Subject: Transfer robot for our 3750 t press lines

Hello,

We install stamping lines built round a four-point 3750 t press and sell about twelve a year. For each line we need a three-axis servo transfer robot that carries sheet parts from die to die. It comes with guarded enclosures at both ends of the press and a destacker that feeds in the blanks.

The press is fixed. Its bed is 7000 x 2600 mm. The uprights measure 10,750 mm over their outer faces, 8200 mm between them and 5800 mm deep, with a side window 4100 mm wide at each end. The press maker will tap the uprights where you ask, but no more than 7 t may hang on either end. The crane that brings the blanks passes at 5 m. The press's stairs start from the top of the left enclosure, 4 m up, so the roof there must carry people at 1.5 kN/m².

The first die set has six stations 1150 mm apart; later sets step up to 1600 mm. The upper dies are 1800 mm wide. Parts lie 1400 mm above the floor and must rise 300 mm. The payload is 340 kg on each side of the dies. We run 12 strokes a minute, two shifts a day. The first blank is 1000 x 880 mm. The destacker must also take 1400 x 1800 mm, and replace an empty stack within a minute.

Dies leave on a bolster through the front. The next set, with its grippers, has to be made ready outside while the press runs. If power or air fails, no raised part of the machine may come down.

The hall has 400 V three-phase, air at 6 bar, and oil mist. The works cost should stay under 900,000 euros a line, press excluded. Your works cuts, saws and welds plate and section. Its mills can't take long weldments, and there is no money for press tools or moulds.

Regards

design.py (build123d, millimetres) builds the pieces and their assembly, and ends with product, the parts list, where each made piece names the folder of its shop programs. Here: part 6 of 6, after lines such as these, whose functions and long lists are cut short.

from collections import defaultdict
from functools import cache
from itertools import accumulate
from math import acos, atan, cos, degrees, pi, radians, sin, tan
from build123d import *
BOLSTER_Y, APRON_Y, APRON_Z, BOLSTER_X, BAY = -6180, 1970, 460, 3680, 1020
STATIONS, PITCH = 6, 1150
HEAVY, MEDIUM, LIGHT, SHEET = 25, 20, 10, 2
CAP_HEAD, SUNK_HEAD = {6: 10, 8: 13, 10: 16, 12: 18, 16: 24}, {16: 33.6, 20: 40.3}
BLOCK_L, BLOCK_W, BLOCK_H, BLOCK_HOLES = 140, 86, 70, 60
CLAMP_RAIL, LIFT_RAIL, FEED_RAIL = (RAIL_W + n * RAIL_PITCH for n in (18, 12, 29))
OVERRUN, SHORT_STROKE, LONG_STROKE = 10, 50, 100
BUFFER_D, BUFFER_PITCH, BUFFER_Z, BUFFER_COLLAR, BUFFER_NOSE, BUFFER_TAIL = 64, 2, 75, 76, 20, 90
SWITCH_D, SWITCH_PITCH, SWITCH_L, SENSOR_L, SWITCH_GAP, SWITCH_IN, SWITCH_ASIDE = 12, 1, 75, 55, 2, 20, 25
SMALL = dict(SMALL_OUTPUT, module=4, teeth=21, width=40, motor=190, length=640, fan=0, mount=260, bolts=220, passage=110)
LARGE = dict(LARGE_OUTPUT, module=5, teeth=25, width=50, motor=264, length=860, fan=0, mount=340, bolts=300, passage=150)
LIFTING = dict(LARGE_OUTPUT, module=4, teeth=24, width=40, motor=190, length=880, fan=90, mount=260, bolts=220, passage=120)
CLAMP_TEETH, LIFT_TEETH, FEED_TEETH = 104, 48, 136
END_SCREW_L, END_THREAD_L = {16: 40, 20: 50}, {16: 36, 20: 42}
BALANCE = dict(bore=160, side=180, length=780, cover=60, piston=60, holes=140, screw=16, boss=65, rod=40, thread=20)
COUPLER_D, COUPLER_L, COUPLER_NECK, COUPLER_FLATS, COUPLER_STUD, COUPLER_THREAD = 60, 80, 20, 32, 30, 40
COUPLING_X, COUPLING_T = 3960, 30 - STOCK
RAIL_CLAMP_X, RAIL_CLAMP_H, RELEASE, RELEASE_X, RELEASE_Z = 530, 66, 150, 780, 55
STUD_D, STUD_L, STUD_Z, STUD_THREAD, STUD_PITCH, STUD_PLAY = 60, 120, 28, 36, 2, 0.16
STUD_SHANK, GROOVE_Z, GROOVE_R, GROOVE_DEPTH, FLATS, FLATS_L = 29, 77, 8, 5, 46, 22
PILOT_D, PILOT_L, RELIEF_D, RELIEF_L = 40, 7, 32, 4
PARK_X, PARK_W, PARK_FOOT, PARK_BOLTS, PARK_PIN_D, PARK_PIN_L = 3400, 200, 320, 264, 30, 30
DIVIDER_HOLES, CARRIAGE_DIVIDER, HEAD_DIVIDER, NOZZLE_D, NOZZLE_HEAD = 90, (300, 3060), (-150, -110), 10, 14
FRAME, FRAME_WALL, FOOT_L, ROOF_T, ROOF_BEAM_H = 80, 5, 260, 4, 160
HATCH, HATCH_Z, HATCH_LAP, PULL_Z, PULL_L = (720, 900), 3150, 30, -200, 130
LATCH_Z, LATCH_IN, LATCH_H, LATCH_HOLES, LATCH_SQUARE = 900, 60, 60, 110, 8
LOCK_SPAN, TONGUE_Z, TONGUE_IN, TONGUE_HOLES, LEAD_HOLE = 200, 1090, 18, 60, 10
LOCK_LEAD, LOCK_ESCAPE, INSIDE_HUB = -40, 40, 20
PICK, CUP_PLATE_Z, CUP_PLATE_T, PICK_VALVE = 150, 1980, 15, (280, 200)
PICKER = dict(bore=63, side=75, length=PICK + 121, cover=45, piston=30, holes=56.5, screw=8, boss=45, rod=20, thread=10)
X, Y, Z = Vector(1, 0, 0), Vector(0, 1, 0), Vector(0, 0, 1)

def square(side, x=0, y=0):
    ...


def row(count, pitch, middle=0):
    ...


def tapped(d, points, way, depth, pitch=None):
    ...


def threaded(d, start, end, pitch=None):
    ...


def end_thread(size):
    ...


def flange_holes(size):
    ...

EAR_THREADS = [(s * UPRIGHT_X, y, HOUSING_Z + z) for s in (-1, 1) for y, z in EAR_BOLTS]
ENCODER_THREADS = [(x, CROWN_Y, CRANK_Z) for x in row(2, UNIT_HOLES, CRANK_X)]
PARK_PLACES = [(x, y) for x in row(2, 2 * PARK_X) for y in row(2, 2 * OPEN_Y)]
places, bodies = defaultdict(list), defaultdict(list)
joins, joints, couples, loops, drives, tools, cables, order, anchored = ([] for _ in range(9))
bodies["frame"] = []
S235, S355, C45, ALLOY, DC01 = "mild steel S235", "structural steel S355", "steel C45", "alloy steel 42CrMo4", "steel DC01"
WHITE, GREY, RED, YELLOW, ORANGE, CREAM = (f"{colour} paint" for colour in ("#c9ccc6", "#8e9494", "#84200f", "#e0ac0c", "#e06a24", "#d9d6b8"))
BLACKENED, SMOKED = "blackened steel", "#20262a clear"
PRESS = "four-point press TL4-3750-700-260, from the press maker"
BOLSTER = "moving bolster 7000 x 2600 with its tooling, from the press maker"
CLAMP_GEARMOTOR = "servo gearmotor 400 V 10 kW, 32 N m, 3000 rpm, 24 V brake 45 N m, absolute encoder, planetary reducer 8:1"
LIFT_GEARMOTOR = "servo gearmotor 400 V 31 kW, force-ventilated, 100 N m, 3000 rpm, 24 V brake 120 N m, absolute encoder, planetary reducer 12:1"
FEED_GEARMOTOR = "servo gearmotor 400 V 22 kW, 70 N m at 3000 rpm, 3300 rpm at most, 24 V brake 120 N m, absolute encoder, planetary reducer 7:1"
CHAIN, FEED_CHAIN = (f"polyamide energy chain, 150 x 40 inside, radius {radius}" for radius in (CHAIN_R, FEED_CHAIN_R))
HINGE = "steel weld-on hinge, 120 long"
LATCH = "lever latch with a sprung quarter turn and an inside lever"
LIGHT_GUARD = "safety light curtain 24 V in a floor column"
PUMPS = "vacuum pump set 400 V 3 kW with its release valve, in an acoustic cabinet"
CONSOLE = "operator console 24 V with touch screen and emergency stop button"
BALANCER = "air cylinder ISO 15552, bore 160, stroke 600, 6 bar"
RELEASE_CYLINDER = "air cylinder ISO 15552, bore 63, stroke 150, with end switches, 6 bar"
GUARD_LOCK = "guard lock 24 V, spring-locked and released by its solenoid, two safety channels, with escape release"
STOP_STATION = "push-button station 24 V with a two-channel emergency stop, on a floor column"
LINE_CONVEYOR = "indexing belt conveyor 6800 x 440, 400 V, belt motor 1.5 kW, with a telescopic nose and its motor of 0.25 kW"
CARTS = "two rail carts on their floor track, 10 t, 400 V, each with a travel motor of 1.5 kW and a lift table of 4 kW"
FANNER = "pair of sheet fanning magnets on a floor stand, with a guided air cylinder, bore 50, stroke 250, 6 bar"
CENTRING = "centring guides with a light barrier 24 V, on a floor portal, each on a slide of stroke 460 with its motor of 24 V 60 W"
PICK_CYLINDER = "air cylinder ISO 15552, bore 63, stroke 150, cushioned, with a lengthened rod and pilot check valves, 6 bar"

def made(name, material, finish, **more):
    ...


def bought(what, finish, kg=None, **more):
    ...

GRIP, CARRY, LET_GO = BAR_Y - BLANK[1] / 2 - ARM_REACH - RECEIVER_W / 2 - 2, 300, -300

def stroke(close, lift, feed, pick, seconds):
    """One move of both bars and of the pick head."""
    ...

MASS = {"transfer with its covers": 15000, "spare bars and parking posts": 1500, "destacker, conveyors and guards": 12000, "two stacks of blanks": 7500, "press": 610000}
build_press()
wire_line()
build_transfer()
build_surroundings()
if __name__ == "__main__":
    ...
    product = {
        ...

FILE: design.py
        "pieces": {
            "Press frame": bought(PRESS, WHITE, 380000, threads=[t for s in (-1, 1) for t in tapped(24, [p for p in EAR_THREADS if p[0] * s > 0], -X * s, 60)] + tapped(8, ENCODER_THREADS, -Y, 20)),
            "Press gallery": bought(PRESS, WHITE, 9000),
            "Press door": bought(PRESS, "#ccd5da paint", 1500),
            "Press slide": bought(PRESS, WHITE, 90000),
            "Flywheel guard": bought(PRESS, YELLOW, 1200),
            "Crown railing": bought(PRESS, YELLOW, 1500),
            "Press tank": bought(PRESS, WHITE, 2500),
            "Press pipe": bought(PRESS, "#9a4a26 paint", 150),
            "Tie rod nut": bought(PRESS, "#3a3a22 paint", 1200),
            "Gear cover": bought(PRESS, "#4a4a22 paint", 300),
            "Press stairs": bought(PRESS, YELLOW, 600),
            "Bolster": bought(BOLSTER, "#a9aaa0 paint", 25000, threads=tapped(16, [(x, y, APRON_Z) for at in PARK_PLACES for x, y in square(PARK_BOLTS, *at)], -Z, 40)),
            "Bolster plate": bought(BOLSTER, "steel", 18000),
            "Bolster bumper": bought(BOLSTER, "#2e2c18 plastic", 8),
            "Scrap lid": bought(BOLSTER, ORANGE, 30),
            "Scrap guard": bought(BOLSTER, ORANGE, 100),
            "Die shoe": bought(BOLSTER, "#1c3f96 paint", 2000),
            "Lower die": bought(BOLSTER, "#4a4644 paint", 3000),
            "Housing face": made("Housing face", S355, WHITE),
            "Housing floor": made("Housing floor", S355, WHITE),
            "Housing deck": made("Housing deck", S355, WHITE),
            "Housing rib": made("Housing rib", S355, WHITE),
            "Housing back": made("Housing back", S355, WHITE),
            "Carriage plate": made("Carriage plate", S355, GREY),
            "Cylinder shelf": made("Cylinder shelf", S355, GREY),
            "Shelf gusset": made("Shelf gusset", S355, GREY),
            "Post plate": made("Post plate", S355, RED),
            "Post tube": made("Post tube", S355, RED),
            "Guide head": made("Guide head", S355, RED),
            "Feed head": made("Feed head", S355, RED),
            "Inner gusset": made("Inner gusset", S355, RED),
            "Outer gusset": made("Outer gusset", S355, RED),
            "Rod lug": made("Rod lug", S355, RED),
            "Lug gusset": made("Lug gusset", S355, RED),
            "Centre bar half": made("Centre bar half", S355, RED),
            "End bar": made("End bar", S355, RED),
            "Bar cap": made("Bar cap", S355, RED),
            "Rail strip": made("Rail strip", S355, RED),
            "Rack strip": made("Rack strip", S355, RED),
            "Stud plate": made("Stud plate", S355, RED, threads=tapped(STUD_THREAD, [(0, STUD_Z, COUPLING_T - PILOT_L - 1)], -Z, COUPLING_T - PILOT_L - 1, STUD_PITCH)),
            "Socket plate": made("Socket plate", S355, RED),
            "Parking foot": made("Parking foot", S235, WHITE),
            "Parking post": made("Parking post", S235, WHITE),
            "Parking seat": made("Parking seat", S235, WHITE),
            "Stop": made("Stop", C45, BLACKENED),
            "Feed stop": made("Feed stop", C45, BLACKENED),
            "Stop pad": made("Stop pad", S355, RED),
            "Release bracket": made("Release bracket", S355, RED),
            "Clamp driver": made("Clamp driver", S235, BLACKENED),
            "Small mount": made("Small mount", C45, BLACKENED),
            "Large mount": made("Large mount", C45, BLACKENED),
            "Lift mount": made("Lift mount", C45, BLACKENED),
            "Coupling stud": made("Coupling stud", ALLOY, "steel", threads=threaded(STUD_THREAD, -PILOT_L - RELIEF_L, -STUD_SHANK, STUD_PITCH)),
            "Coupling pin": made("Coupling pin", ALLOY, "steel"),
            "Parking pin": made("Parking pin", ALLOY, "steel"),
            "Tooling rail": made("Tooling rail", "aluminium 6063-T6", "aluminium"),
            "Receiver": made("Receiver", "aluminium 6061-T6", "dark grey anodised aluminium"),
            "Finger arm": made("Finger arm", "aluminium 6061-T6", "aluminium"),
            "Shovel": made("Shovel", S235, BLACKENED),
            "Mirrored shovel": made("Mirrored shovel", S235, BLACKENED),
            "Gauge pin": bought("hardened gauge pin 25 x 40 with a lead-in cone, M8 inside", "steel", threads=tapped(8, [(0, 0, 0)], Z, 16)),
            "Clamp rail": bought(f"size 45 profile rail, {CLAMP_RAIL} long", "steel", 10.4 * CLAMP_RAIL / 1000),
            "Clamp rack": bought(f"hardened and ground rack, module {SMALL['module']}, {CLAMP_TEETH} teeth", "steel"),
            "Clamp motor": bought(CLAMP_GEARMOTOR, "black paint", 32),
            "Clamp rotor": bought(CLAMP_GEARMOTOR, "steel", 12),
            "Clamp reducer": bought(CLAMP_GEARMOTOR, "#2f62b0 paint", 15, threads=tapped(SMALL["screw"], [(x, y, 0) for x, y in flange_holes(SMALL)], Z, 26)),
            "Clamp output shaft": bought(CLAMP_GEARMOTOR, "steel", 2, threads=end_thread(SMALL)),
            "Lift rail": bought(f"size 45 profile rail, {LIFT_RAIL} long", "steel", 10.4 * LIFT_RAIL / 1000),
            "Lift rack": bought(f"hardened and ground rack, module {LIFTING['module']}, {LIFT_TEETH} teeth", "steel"),
            "Lift motor": bought(LIFT_GEARMOTOR, "black paint", 60),
            "Lift rotor": bought(LIFT_GEARMOTOR, "steel", 24),
            "Lift reducer": bought(LIFT_GEARMOTOR, "#2f62b0 paint", 38, threads=tapped(LIFTING["screw"], [(x, y, 0) for x, y in flange_holes(LIFTING)], Z, 26)),
            "Lift output shaft": bought(LIFT_GEARMOTOR, "steel", 5, threads=end_thread(LIFTING)),
            "Feed rail": bought(f"size 45 profile rail, {FEED_RAIL} long", "steel", 10.4 * FEED_RAIL / 1000),
            "Feed rack": bought(f"hardened and ground rack, module {LARGE['module']}, {FEED_TEETH} teeth", "steel"),
            "Feed motor": bought(FEED_GEARMOTOR, "black paint", 64),
            "Feed rotor": bought(FEED_GEARMOTOR, "steel", 28),
            "Feed reducer": bought(FEED_GEARMOTOR, "#2f62b0 paint", 34, threads=tapped(LARGE["screw"], [(x, y, 0) for x, y in flange_holes(LARGE)], Z, 26)),
            "Feed output shaft": bought(FEED_GEARMOTOR, "steel", 5, threads=end_thread(LARGE)),
            "Small pinion": bought("hardened and ground spur pinion, module 4, 21 teeth, splined DIN 5480 N40 x 2", "steel"),
            "Lift pinion": bought("hardened and ground spur pinion, module 4, 24 teeth, splined DIN 5480 N55 x 2", "steel"),
            "Large pinion": bought("hardened and ground spur pinion, module 5, 25 teeth, splined DIN 5480 N55 x 2", "steel"),
            "Small end disc": bought("countersunk end washer 50 x 12, as sold with a splined hub N40", BLACKENED),
            "Large end disc": bought("countersunk end washer 63 x 12, as sold with a splined hub N55", BLACKENED),
            "Rail block": bought("size 45 profile rail block, narrow, preloaded, with wipers", "steel", 2.7, threads=tapped(10, [(x, y, BLOCK_H) for x, y in square(BLOCK_HOLES)], -Z, 17)),
            "Lift brake": bought("safety brake for a size 45 profile rail, spring-closed, air-released at 5.5 bar, holds 7.5 kN", "nickel", 4.5, threads=tapped(10, [(x, y, BLOCK_H) for x, y in square(BLOCK_HOLES)], -Z, 17)),
            "Absorber": bought("hydraulic shock absorber M64 x 2, stroke 50, 3.4 kJ in an emergency stop", BLACKENED, 2.9, threads=threaded(BUFFER_D, 0, -SHORT_STROKE - BUFFER_TAIL, BUFFER_PITCH)),
            "Feed absorber": bought("hydraulic shock absorber M64 x 2, stroke 100, 6.8 kJ in an emergency stop", BLACKENED, 3.7, threads=threaded(BUFFER_D, 0, -LONG_STROKE - BUFFER_TAIL, BUFFER_PITCH)),
            "Absorber nut": bought("locking ring M64 x 2 for a shock absorber", BLACKENED, 0.1, threads=tapped(BUFFER_D, [(0, 0, 0)], Z, 10, BUFFER_PITCH)),
            "Grease divider": bought("progressive grease divider with up to twelve outlets", "zinc steel", 0.6),
            "Small grease nozzle": bought("grease nozzle M10, 52 long", "brass", threads=threaded(NOZZLE_D, 0, -MEDIUM)),
            "Large grease nozzle": bought("grease nozzle M10, 42 long", "brass", threads=threaded(NOZZLE_D, 0, -MEDIUM)),
            "Overrun switch": bought("inductive proximity switch M12 x 1, 24 V, with plug", "nickel", 0.03, threads=threaded(SWITCH_D, 0, SWITCH_L - 10, SWITCH_PITCH)),
            "Part sensor": bought("short inductive proximity switch M12 x 1, 24 V, with plug", "nickel", 0.03, threads=threaded(SWITCH_D, 0, SENSOR_L - 10, SWITCH_PITCH)),
            "Balance cylinder": bought(BALANCER, "aluminium", 23, threads=tapped(16, [(x, y, 0) for x, y in square(BALANCE["holes"])], Z, 34)),

            "Balance rod": bought(BALANCER, "chrome", 10, threads=tapped(20, [(0, 0, 0)], Z, 40)),
            "Rod coupler": bought("self-aligning rod coupler M20, 18 kN, floats 2 mm and 5 degrees each way", "zinc steel", 1.3,
                                  threads=tapped(20, [(0, 0, 0)], Z, COUPLER_THREAD) + threaded(20, COUPLER_L, COUPLER_L + COUPLER_STUD)),
            "Bush": bought("hardened locating bush DIN 179, 30 x 42 x 25", "steel"),
            "Slotted bush": bought("hardened locating bush with a slotted bore, 30 x 42 x 25", "steel"),
            "Ball lock": bought("ball-lock clamp with a self-locking wedge for a 60 stud, spring-locked, air-released, pulls 100 kN, with lock switch", "steel", 12),
            "Bar plug": bought("inductive IO-Link coupler 24 V with a hub for eight inputs and a tool code, flange 64", "black plastic", 0.2),
            "Frame foot": made("Frame foot", S235, WHITE),
            "Lower post": made("Lower post", S235, WHITE),
            "Left post": made("Left post", S235, WHITE),
            "Right post": made("Right post", S235, WHITE),
            "Raised post": made("Raised post", S235, WHITE),
            "Left beam": made("Left beam", S235, WHITE),
            "Right beam": made("Right beam", S235, WHITE),
            "Raised beam": made("Raised beam", S235, WHITE),
            "Short beam": made("Short beam", S235, WHITE),
            "Cross beam": made("Cross beam", S235, WHITE),
            "Edge beam": made("Edge beam", S235, WHITE),
            "Roof beam": made("Roof beam", S235, WHITE),
            "Raised cross beam": made("Raised cross beam", S235, WHITE),
            "Left window panel": made("Left window panel", DC01, WHITE),
            "Ladder panel": made("Ladder panel", DC01, WHITE),
            "Right window panel": made("Right window panel", DC01, WHITE),
            "Service panel": made("Service panel", DC01, WHITE),
            "Rear panel": made("Rear panel", DC01, WHITE),
            "End panel": made("End panel", DC01, WHITE),
            "Exit panel": made("Exit panel", DC01, WHITE),
            "Exit side panel": made("Exit side panel", DC01, WHITE),
            "Closing panel": made("Closing panel", DC01, WHITE),
            "Left stay panel": made("Left stay panel", DC01, WHITE),
            "Filler stay panel": made("Filler stay panel", DC01, WHITE),
            "Raised stay panel": made("Raised stay panel", DC01, WHITE),
            "Left hatch panel": made("Left hatch panel", DC01, WHITE),
            "Right hatch panel": made("Right hatch panel", DC01, WHITE),
            "Left upper panel": made("Left upper panel", DC01, WHITE),
            "Right upper panel": made("Right upper panel", DC01, WHITE),
            "Left end panel": made("Left end panel", DC01, WHITE),
            "Right end panel": made("Right end panel", DC01, WHITE),
            "Raised panel": made("Raised panel", DC01, WHITE),
            "Filler panel": made("Filler panel", DC01, WHITE),
            "Raised end panel": made("Raised end panel", DC01, WHITE),
            "Roof sheet": made("Roof sheet", S355, WHITE),
            "Raised roof sheet": made("Raised roof sheet", S355, WHITE),
            "Beacon roof sheet": made("Beacon roof sheet", S355, WHITE),
            "Hatch": made("Hatch", DC01, WHITE),
            "Hatch ledge": made("Hatch ledge", "aluminium 6063-T6", WHITE),
            "Left door": made("Left door", DC01, WHITE),
            "Right door": made("Right door", DC01, WHITE),
            "Door stop": made("Door stop", S235, WHITE),
            "Pane": made("Pane", "PC", SMOKED),
            "Door pane": made("Door pane", "PC", SMOKED),
            "Ladder foot": made("Ladder foot", S235, YELLOW),
            "Cage strap": made("Cage strap", S235, YELLOW),
            "Ladder gate": made("Ladder gate", DC01, YELLOW),
            "Rod stop": made("Rod stop", S235, BLACKENED),
            "Reject pallet": made("Reject pallet", S235, WHITE),
            "Pallet skid": made("Pallet skid", S235, WHITE),
            "Chain arm": made("Chain arm", S235, GREY),
            "Chain plate": made("Chain plate", S235, GREY),
            "Chain hanger": made("Chain hanger", S235, RED),
            "Door post": made("Door post", S235, WHITE),
            "Mirrored door post": made("Mirrored door post", S235, WHITE),
            "Panel lug": made("Panel lug", S235, WHITE),
            "Main beam": made("Main beam", S235, WHITE),
            "Destacker beam": made("Destacker beam", S235, WHITE),
            "Leg": made("Leg", S235, WHITE),
            "Latch cam": made("Latch cam", S235, "zinc steel"),
            "Ladder stile": made("Ladder stile", S235, YELLOW),
            "Long stile": made("Long stile", S235, YELLOW),
            "Gate hasp": made("Gate hasp", S235, YELLOW),
            "Gate catch": bought("magnetic door catch, holds 60 N", "black plastic", 0.05),
            "Ladder rung": made("Ladder rung", S235, YELLOW),
            "Ladder hoop": made("Ladder hoop", S235, YELLOW),
            "Ladder stay": made("Ladder stay", S235, YELLOW),
            "Fence post": made("Fence post", S235, YELLOW),
            "Fence filler": made("Fence filler", S235, YELLOW),
            "Pick deck": made("Pick deck", S235, WHITE),
            "Hanger pad": made("Hanger pad", S235, WHITE),
            "Rail pad": made("Rail pad", S355, RED),
            "Parking pad": made("Parking pad", S355, RED),
            "Cup plate": made("Cup plate", "aluminium 6061-T6", "aluminium"),
            "Guide rod": made("Guide rod", "hardened shaft steel", "steel"),
            "Upright box": bought(PRESS, "#55595a paint", 8),
            "Upright lamp": bought(PRESS, "#3a3c3c paint", 1),
            "Upright button": bought(PRESS, "#d08a18 plastic", 0.2),
            "Light curtain": bought(PRESS, YELLOW, 5),
            "Gallery lamp": bought(PRESS, "white plastic", 4),
            "Crown lamp": bought(PRESS, "#d04a18 plastic", 0.6),
            "Crank encoder": bought("absolute safety encoder 24 V for the crank angle, on a bearing foot", "#2f62b0 paint", 4),
            "Clamp chain": bought(CHAIN, "black plastic", 3, material="PA6-GF30"),
            "Lift chain": bought(CHAIN, "black plastic", 1.7, material="PA6-GF30"),
            "Feed chain": bought(FEED_CHAIN, "black plastic", 4.7, material="PA6-GF30"),
            "Chain bow": bought(CHAIN, "black plastic", 2.4, material="PA6-GF30"),
            "Feed chain bow": bought(FEED_CHAIN, "black plastic", 2.3, material="PA6-GF30"),
            "Air tank": bought("air receiver 60 l, 10 bar, with regulator, pressure switch and lockable dump valve", "#2f62b0 paint", 32),
            "Junction box": bought("junction box IP65 with motor and bus sockets, 400 V", GREY, 6),
            "Grease pump": bought("central grease pump 24 V, 4 l, with level switch", "#d9d6b8 plastic", 7),
            "Sensor box": bought("IP67 field bus IO-Link master 24 V, eight M12 sockets", "black plastic", 0.4),
            "Rim": bought("H-section glazing rubber, ring 800 x 800", "black rubber", material="rubber EPDM"),
            "Door rim": bought("H-section glazing rubber, ring 500 x 800", "black rubber", material="rubber EPDM"),
            "Hinge frame leaf": bought(HINGE, WHITE, material=S235),
            "Hinge door leaf": bought(HINGE, WHITE, material=S235),
            "Latch plate": bought(LATCH, "#8a7a40 paint", 0.3, threads=tapped(6, [(0, y, 0) for y in row(2, LATCH_HOLES)], Z, 12)),
            "Latch lever": bought(LATCH, "#55595a paint", 0.4, threads=tapped(6, [(0, 0, -FRAME - INSIDE_HUB - 3.8)], Z, 15.8)),
            "Inside lever": bought(LATCH, "#55595a paint", 0.15),
            "Guard lock": bought(GUARD_LOCK, "black plastic", 0.8, threads=[{**threaded(6, 0, 0)[0], "from": [0, LOCK_ESCAPE, -FRAME - 10], "to": [0, LOCK_ESCAPE, -FRAME - 28]}]),
            "Escape button": bought(GUARD_LOCK, "red plastic", 0.03, threads=tapped(6, [(0, 0, 0)], Z, 12)),
            "Lock tongue": bought("coded catch for a guard lock", "black plastic", 0.2, threads=tapped(6, [(0, y, 0) for y in row(2, TONGUE_HOLES)], Z, 14)),
            "Small grommet": bought("rubber grommet for a 10 hole in a 5 wall", "black rubber", material="rubber EPDM"),
            "Middle grommet": bought("rubber grommet for a 25 hole in a 5 wall", "black rubber", material="rubber EPDM"),
            "Large grommet": bought("rubber grommet for a 50 hole in a 5 wall", "black rubber", material="rubber EPDM"),
            "Dowel": bought("hardened dowel pin ISO 8735 8 m6 x 40", "steel", 0.016),
            "Rail clamp": bought("pneumatic clamp for a size 45 profile rail, open without air, holds 2 kN at 6 bar", "nickel", 2.2, threads=tapped(10, [(x, y, RAIL_CLAMP_H) for x, y in square(BLOCK_HOLES)], -Z, 17)),
            "Release cylinder": bought(RELEASE_CYLINDER, "aluminium", 2.2, threads=tapped(8, [(x, y, 0) for x, y in square(PICKER["holes"])], Z, 18)),
            "Release rod": bought(RELEASE_CYLINDER, "chrome", 0.9, threads=tapped(10, [(0, 0, 0)], Z, 40)),
            "Valve terminal": bought("field bus valve terminal 24 V, four valves, with a safe shut-off of their supply", "aluminium", 2),
            "Pick cylinder": bought(PICK_CYLINDER, "aluminium", 2.2, threads=tapped(8, [(x, y, 0) for x, y in square(PICKER["holes"])], Z, 18)),
            "Pick rod": bought(PICK_CYLINDER, "chrome", 1.7, threads=tapped(10, [(0, 0, 0)], Z, 40)),
            "Switch nut": {"bought": "ISO4035 M12x1"},
            "Earth screw": {"bought": "ISO4762 M8x16"},
            "Pull": bought("bridge handle, 130 between two M6 inserts", "black plastic", 0.08, threads=tapped(6, [(0, y, 0) for y in row(2, PULL_L)], Z, 16)),
            "Air service unit": bought("air filter and regulator in an open-fronted case on a stand, 6 bar, with lockable shut-off and 24 V safety dump valve", "#2a2c30 paint", 26),
            "Fence shoe": bought("pressed steel foot for an 80 x 80 fence post", "black paint", 2.5, material=S235),
            "Post cap": bought("ribbed plug for 80 x 80 tube", "black plastic", 0.05, material="HDPE"),
            "Upper guard": bought("framed welded-wire guard panel, 4000 x 480", YELLOW, 18),
            "Light post": bought(LIGHT_GUARD, YELLOW, 30),
            "Light post band": bought(LIGHT_GUARD, "black paint", 1),
            "Safety column": bought("safety light curtain 24 V with muting, in a floor column 1950 high", YELLOW, 22),
            "Stop column": bought(STOP_STATION, YELLOW, 8),
            "Cart station": bought(STOP_STATION, CREAM, 16),
            "Station button": bought(STOP_STATION, "red plastic", 0.1),
            "White beacon": bought("white LED beacon 24 V on a foot", "white plastic", 0.9),
            "Red beacon": bought("red LED beacon 24 V on a foot", "#a02018 plastic", 0.9),
            "Strip lamp": bought("LED machine lamp 24 V 30 W, 1100 long", "white plastic", 1.6),
            "Guide bearing": bought("flanged double linear ball bearing 40 x 60 x 151", "steel", 2.2),
            "Suction cup": bought("vacuum cup 120 with sprung stem, M12", "#3a3c3c paint", 0.7, threads=threaded(12, 25, 0)),
            "Thickness probe": bought("double-sheet thickness probe 24 V with sprung stem, M12", "nickel", 0.9, threads=threaded(12, 25, 0)),
            "Fanner stand": bought(FANNER, CREAM, 70),
            "Fanning magnets": bought(FANNER, "#55595a paint", 35),
            "Overhead belt": bought("overhead magnetic belt conveyor, two lanes, 400 V 3 kW", "#6a6e6a paint", 420),
            "Line conveyor": bought(LINE_CONVEYOR, "#4c5450 paint", 460),
            "Conveyor nose": bought(LINE_CONVEYOR, "#4c5450 paint", 60),
            "Centring station": bought(CENTRING, "#6a6e6a paint", 100),
            "Centring guide": bought(CENTRING, "#6a6e6a paint", 15),
            "Reject belt": bought("belt conveyor 5380 x 660 for double blanks, 400 V 0.75 kW", CREAM, 380),
            "Reject conveyor": bought("covered belt conveyor 1750 x 460 for double blanks, 400 V 0.4 kW", CREAM, 110),
            "Stack cart": bought(CARTS, "#b4b08a paint", 900),
            "Lift table": bought(CARTS, "#b4b08a paint", 500),
            "Cart track": bought(CARTS, "steel", 210),
            "Blank stack": bought("stack of sheet steel blanks 1000 x 880", "#e4e2d4 paint", 1930, prop=True),
            "Next blank stack": bought("stack of sheet steel blanks 1400 x 1800", "#e4e2d4 paint", 5540, prop=True),
            "Pump cabinet": bought(PUMPS, WHITE, 600),
            "Cabinet window": bought(PUMPS, "#1c1e20 plastic", 4),
            "Console": bought(CONSOLE, CREAM, 120),
            "Console desk": bought(CONSOLE, "black plastic", 15),
            "Stop button": bought(CONSOLE, "red plastic", 0.1),
            "Tapping screw": {"bought": "TAPPING 4.8x13"},
            "Wide mesh": bought("framed welded-wire fence panel, mesh 20 x 100, for posts 1350 apart", YELLOW, 16),
            "Middle mesh": bought("framed welded-wire fence panel, mesh 20 x 100, for posts 1130 apart", YELLOW, 14),
            "Narrow mesh": bought("framed welded-wire fence panel, mesh 20 x 100, for posts 950 apart", YELLOW, 13),
            "Short mesh": bought("framed welded-wire fence panel, mesh 20 x 100, for posts 500 apart", YELLOW, 9),
            "Screw M8x20": {"bought": "ISO4762 M8x20"},
            "Screw M8x35": {"bought": "ISO4762 M8x35"},
            "Screw M8x50": {"bought": "ISO4762 M8x50"},
            "Screw M8x60": {"bought": "ISO4762 M8x60"},
            "Screw M10x25": {"bought": "ISO4762 M10x25"},
            "Screw M10x40": {"bought": "ISO4762 M10x40"},
            "Screw M12x30": {"bought": "ISO4762 M12x30"},
            "Screw M12x40": {"bought": "ISO4762 M12x40"},
            "Bolt M16x50": {"bought": "ISO4017 M16x50"},
            "Bolt M20x55": {"bought": "ISO4017 M20x55"},
            "Bolt M24x70": {"bought": "ISO4017 M24x70"},
            "Button screw M5x12": {"bought": "ISO7380 M5x12"},
            "Button screw M5x16": {"bought": "ISO7380 M5x16"},
            "Button screw M6x12": {"bought": "ISO7380 M6x12"},
            **{f"End screw M{d}, thread lock": bought(f"countersunk socket screw ISO 10642 M{d} x {length}, 10.9", BLACKENED, threads=threaded(d, (d - SUNK_HEAD[d]) / 2, -length))
               for d, length in END_SCREW_L.items()},
        },
        "bodies": dict(bodies),
        "joins": joins,
        "joints": joints,
        "loops": loops,
        "couples": couples,
        "drives": drives,
        "tools": tools,
        # Electrics. The drive cabinet with its safety controller stands apart; the robot's cables end at the four junction boxes.
        # Rails: 400 V three-phase from the plant, through a 400 A breaker and the main contactor to a regenerative supply; its 600 V bus, 400 A, feeds ten servo drives,
        #   each behind its own fuses; 24 V, 60 A, from a buffered power supply with an electronic fuse for each branch; air at 6 bar.
        # Clamp motors (4): a drive of 22 A, 66 A peak each; hybrid cable 20 (3 x 6 mm2 and earth, a brake pair, an encoder pair) through the clamp chain.
        # Lift motors (4): a drive of 64 A, 116 A peak each; hybrid cable 28 (3 x 16 mm2, earth, the two pairs, and a third with 24 V, 2 A, for the motor's fan) through the clamp chain.
        # Feed motors (2): a drive of 45 A, 135 A peak each; hybrid cable 28 (3 x 16 mm2, earth and the two pairs) through the clamp and lift chains.
        # Brakes (10): 24 V, 2.5 A at most, on the safe brake output of their drive. Encoders (10): multi-turn absolute, on its encoder input.
        # Press: the crank encoder, cable 10, is the master that all ten axes are cammed to. Cable 14 to the press's socket box carries two channels each way:
        #   the transfer stops the press on a following error, a missing part, an open lock or a double blank, and the press's stop, doors and curtain stop the transfer.
        # Overrun switches (20): cable 5 to the sensor box of their carriage, an IO-Link master on the field bus cable in the clamp chain. The drives' safe position limits act first.
        # Part sensors (28) and lock switches (4): a lead each to the hub in a bar plug, and one IO-Link cable 12 through the feed and lift chains to the sensor box.
        #   The plug also tells which end of which bar it is, so a bar on the wrong side doesn't start.
        # Grease pumps (2) and the valves of the locks and lift brakes: 24 V, 3 A, from the junction box beside them; the valves on the left heads: IO-Link cable 12 from the sensor box.
        # Guard locks (2): cable 6 to the front junction boxes; they are released only at standstill, with the lift brakes shut and the press stopped.
        # Console and vacuum pumps: cable 14 to the front right junction box; the pick head's valves and thickness probe, the beacons and the lamp: 24 V from the pump cabinet.
        # Stop buttons (7), guard locks and light curtains: two channels each to the safety controller, which stops the press, brakes the axes, takes the torque off,
        #   closes the motor and lift brakes, drops the main contactor and dumps the air of the valves; the pick head stays where it is on its check valves. All other fans are in the cabinet.
        # Each housing has an earth screw of its own. The earth straps of frames, doors and fences, and the leads of belts, carts, centring guides, light curtains, the dump valve and the outer stop buttons,
        #   which lie in floor ducts and come from motor starters of 10 A and safety inputs and outputs, are not drawn
        "cables": cables,
        "order": order,  # every screw goes in with medium thread lock
        "show": [stroke(0, 0, -PITCH / 2, 0, 0.6), stroke(GRIP, 0, -PITCH / 2, PICK, 0.7), stroke(GRIP, CARRY, -PITCH / 2, PICK, 0.6), stroke(GRIP, CARRY, PITCH / 2, 0, 1.2),
                 stroke(GRIP, 0, PITCH / 2, 0, 0.6), stroke(LET_GO, 0, PITCH / 2, 0, 0.9), stroke(LET_GO, 0, -PITCH / 2, 0, 1.2), stroke(0, 0, 0, 0, 0.6)],
        "spec": {"grams": 1000 * sum(MASS.values()), "volts": 400, "watts": 208000,
                 "loads": [{"on": "Shovel-1", "newtons": 420}, {"on": "Ladder rung-4", "newtons": 1500}]},
        "tolerances": {"together": [["Small mount", "Carriage plate"], ["Lift mount", "Carriage plate"], ["Large mount", "Feed head"], ["Stop", "Housing face"], ["Stop", "Post plate"], ["Feed stop", "Stop pad"]]},
        "stands": False,
        "mounted": anchored,
        "part_of": "transfer press line",
    }
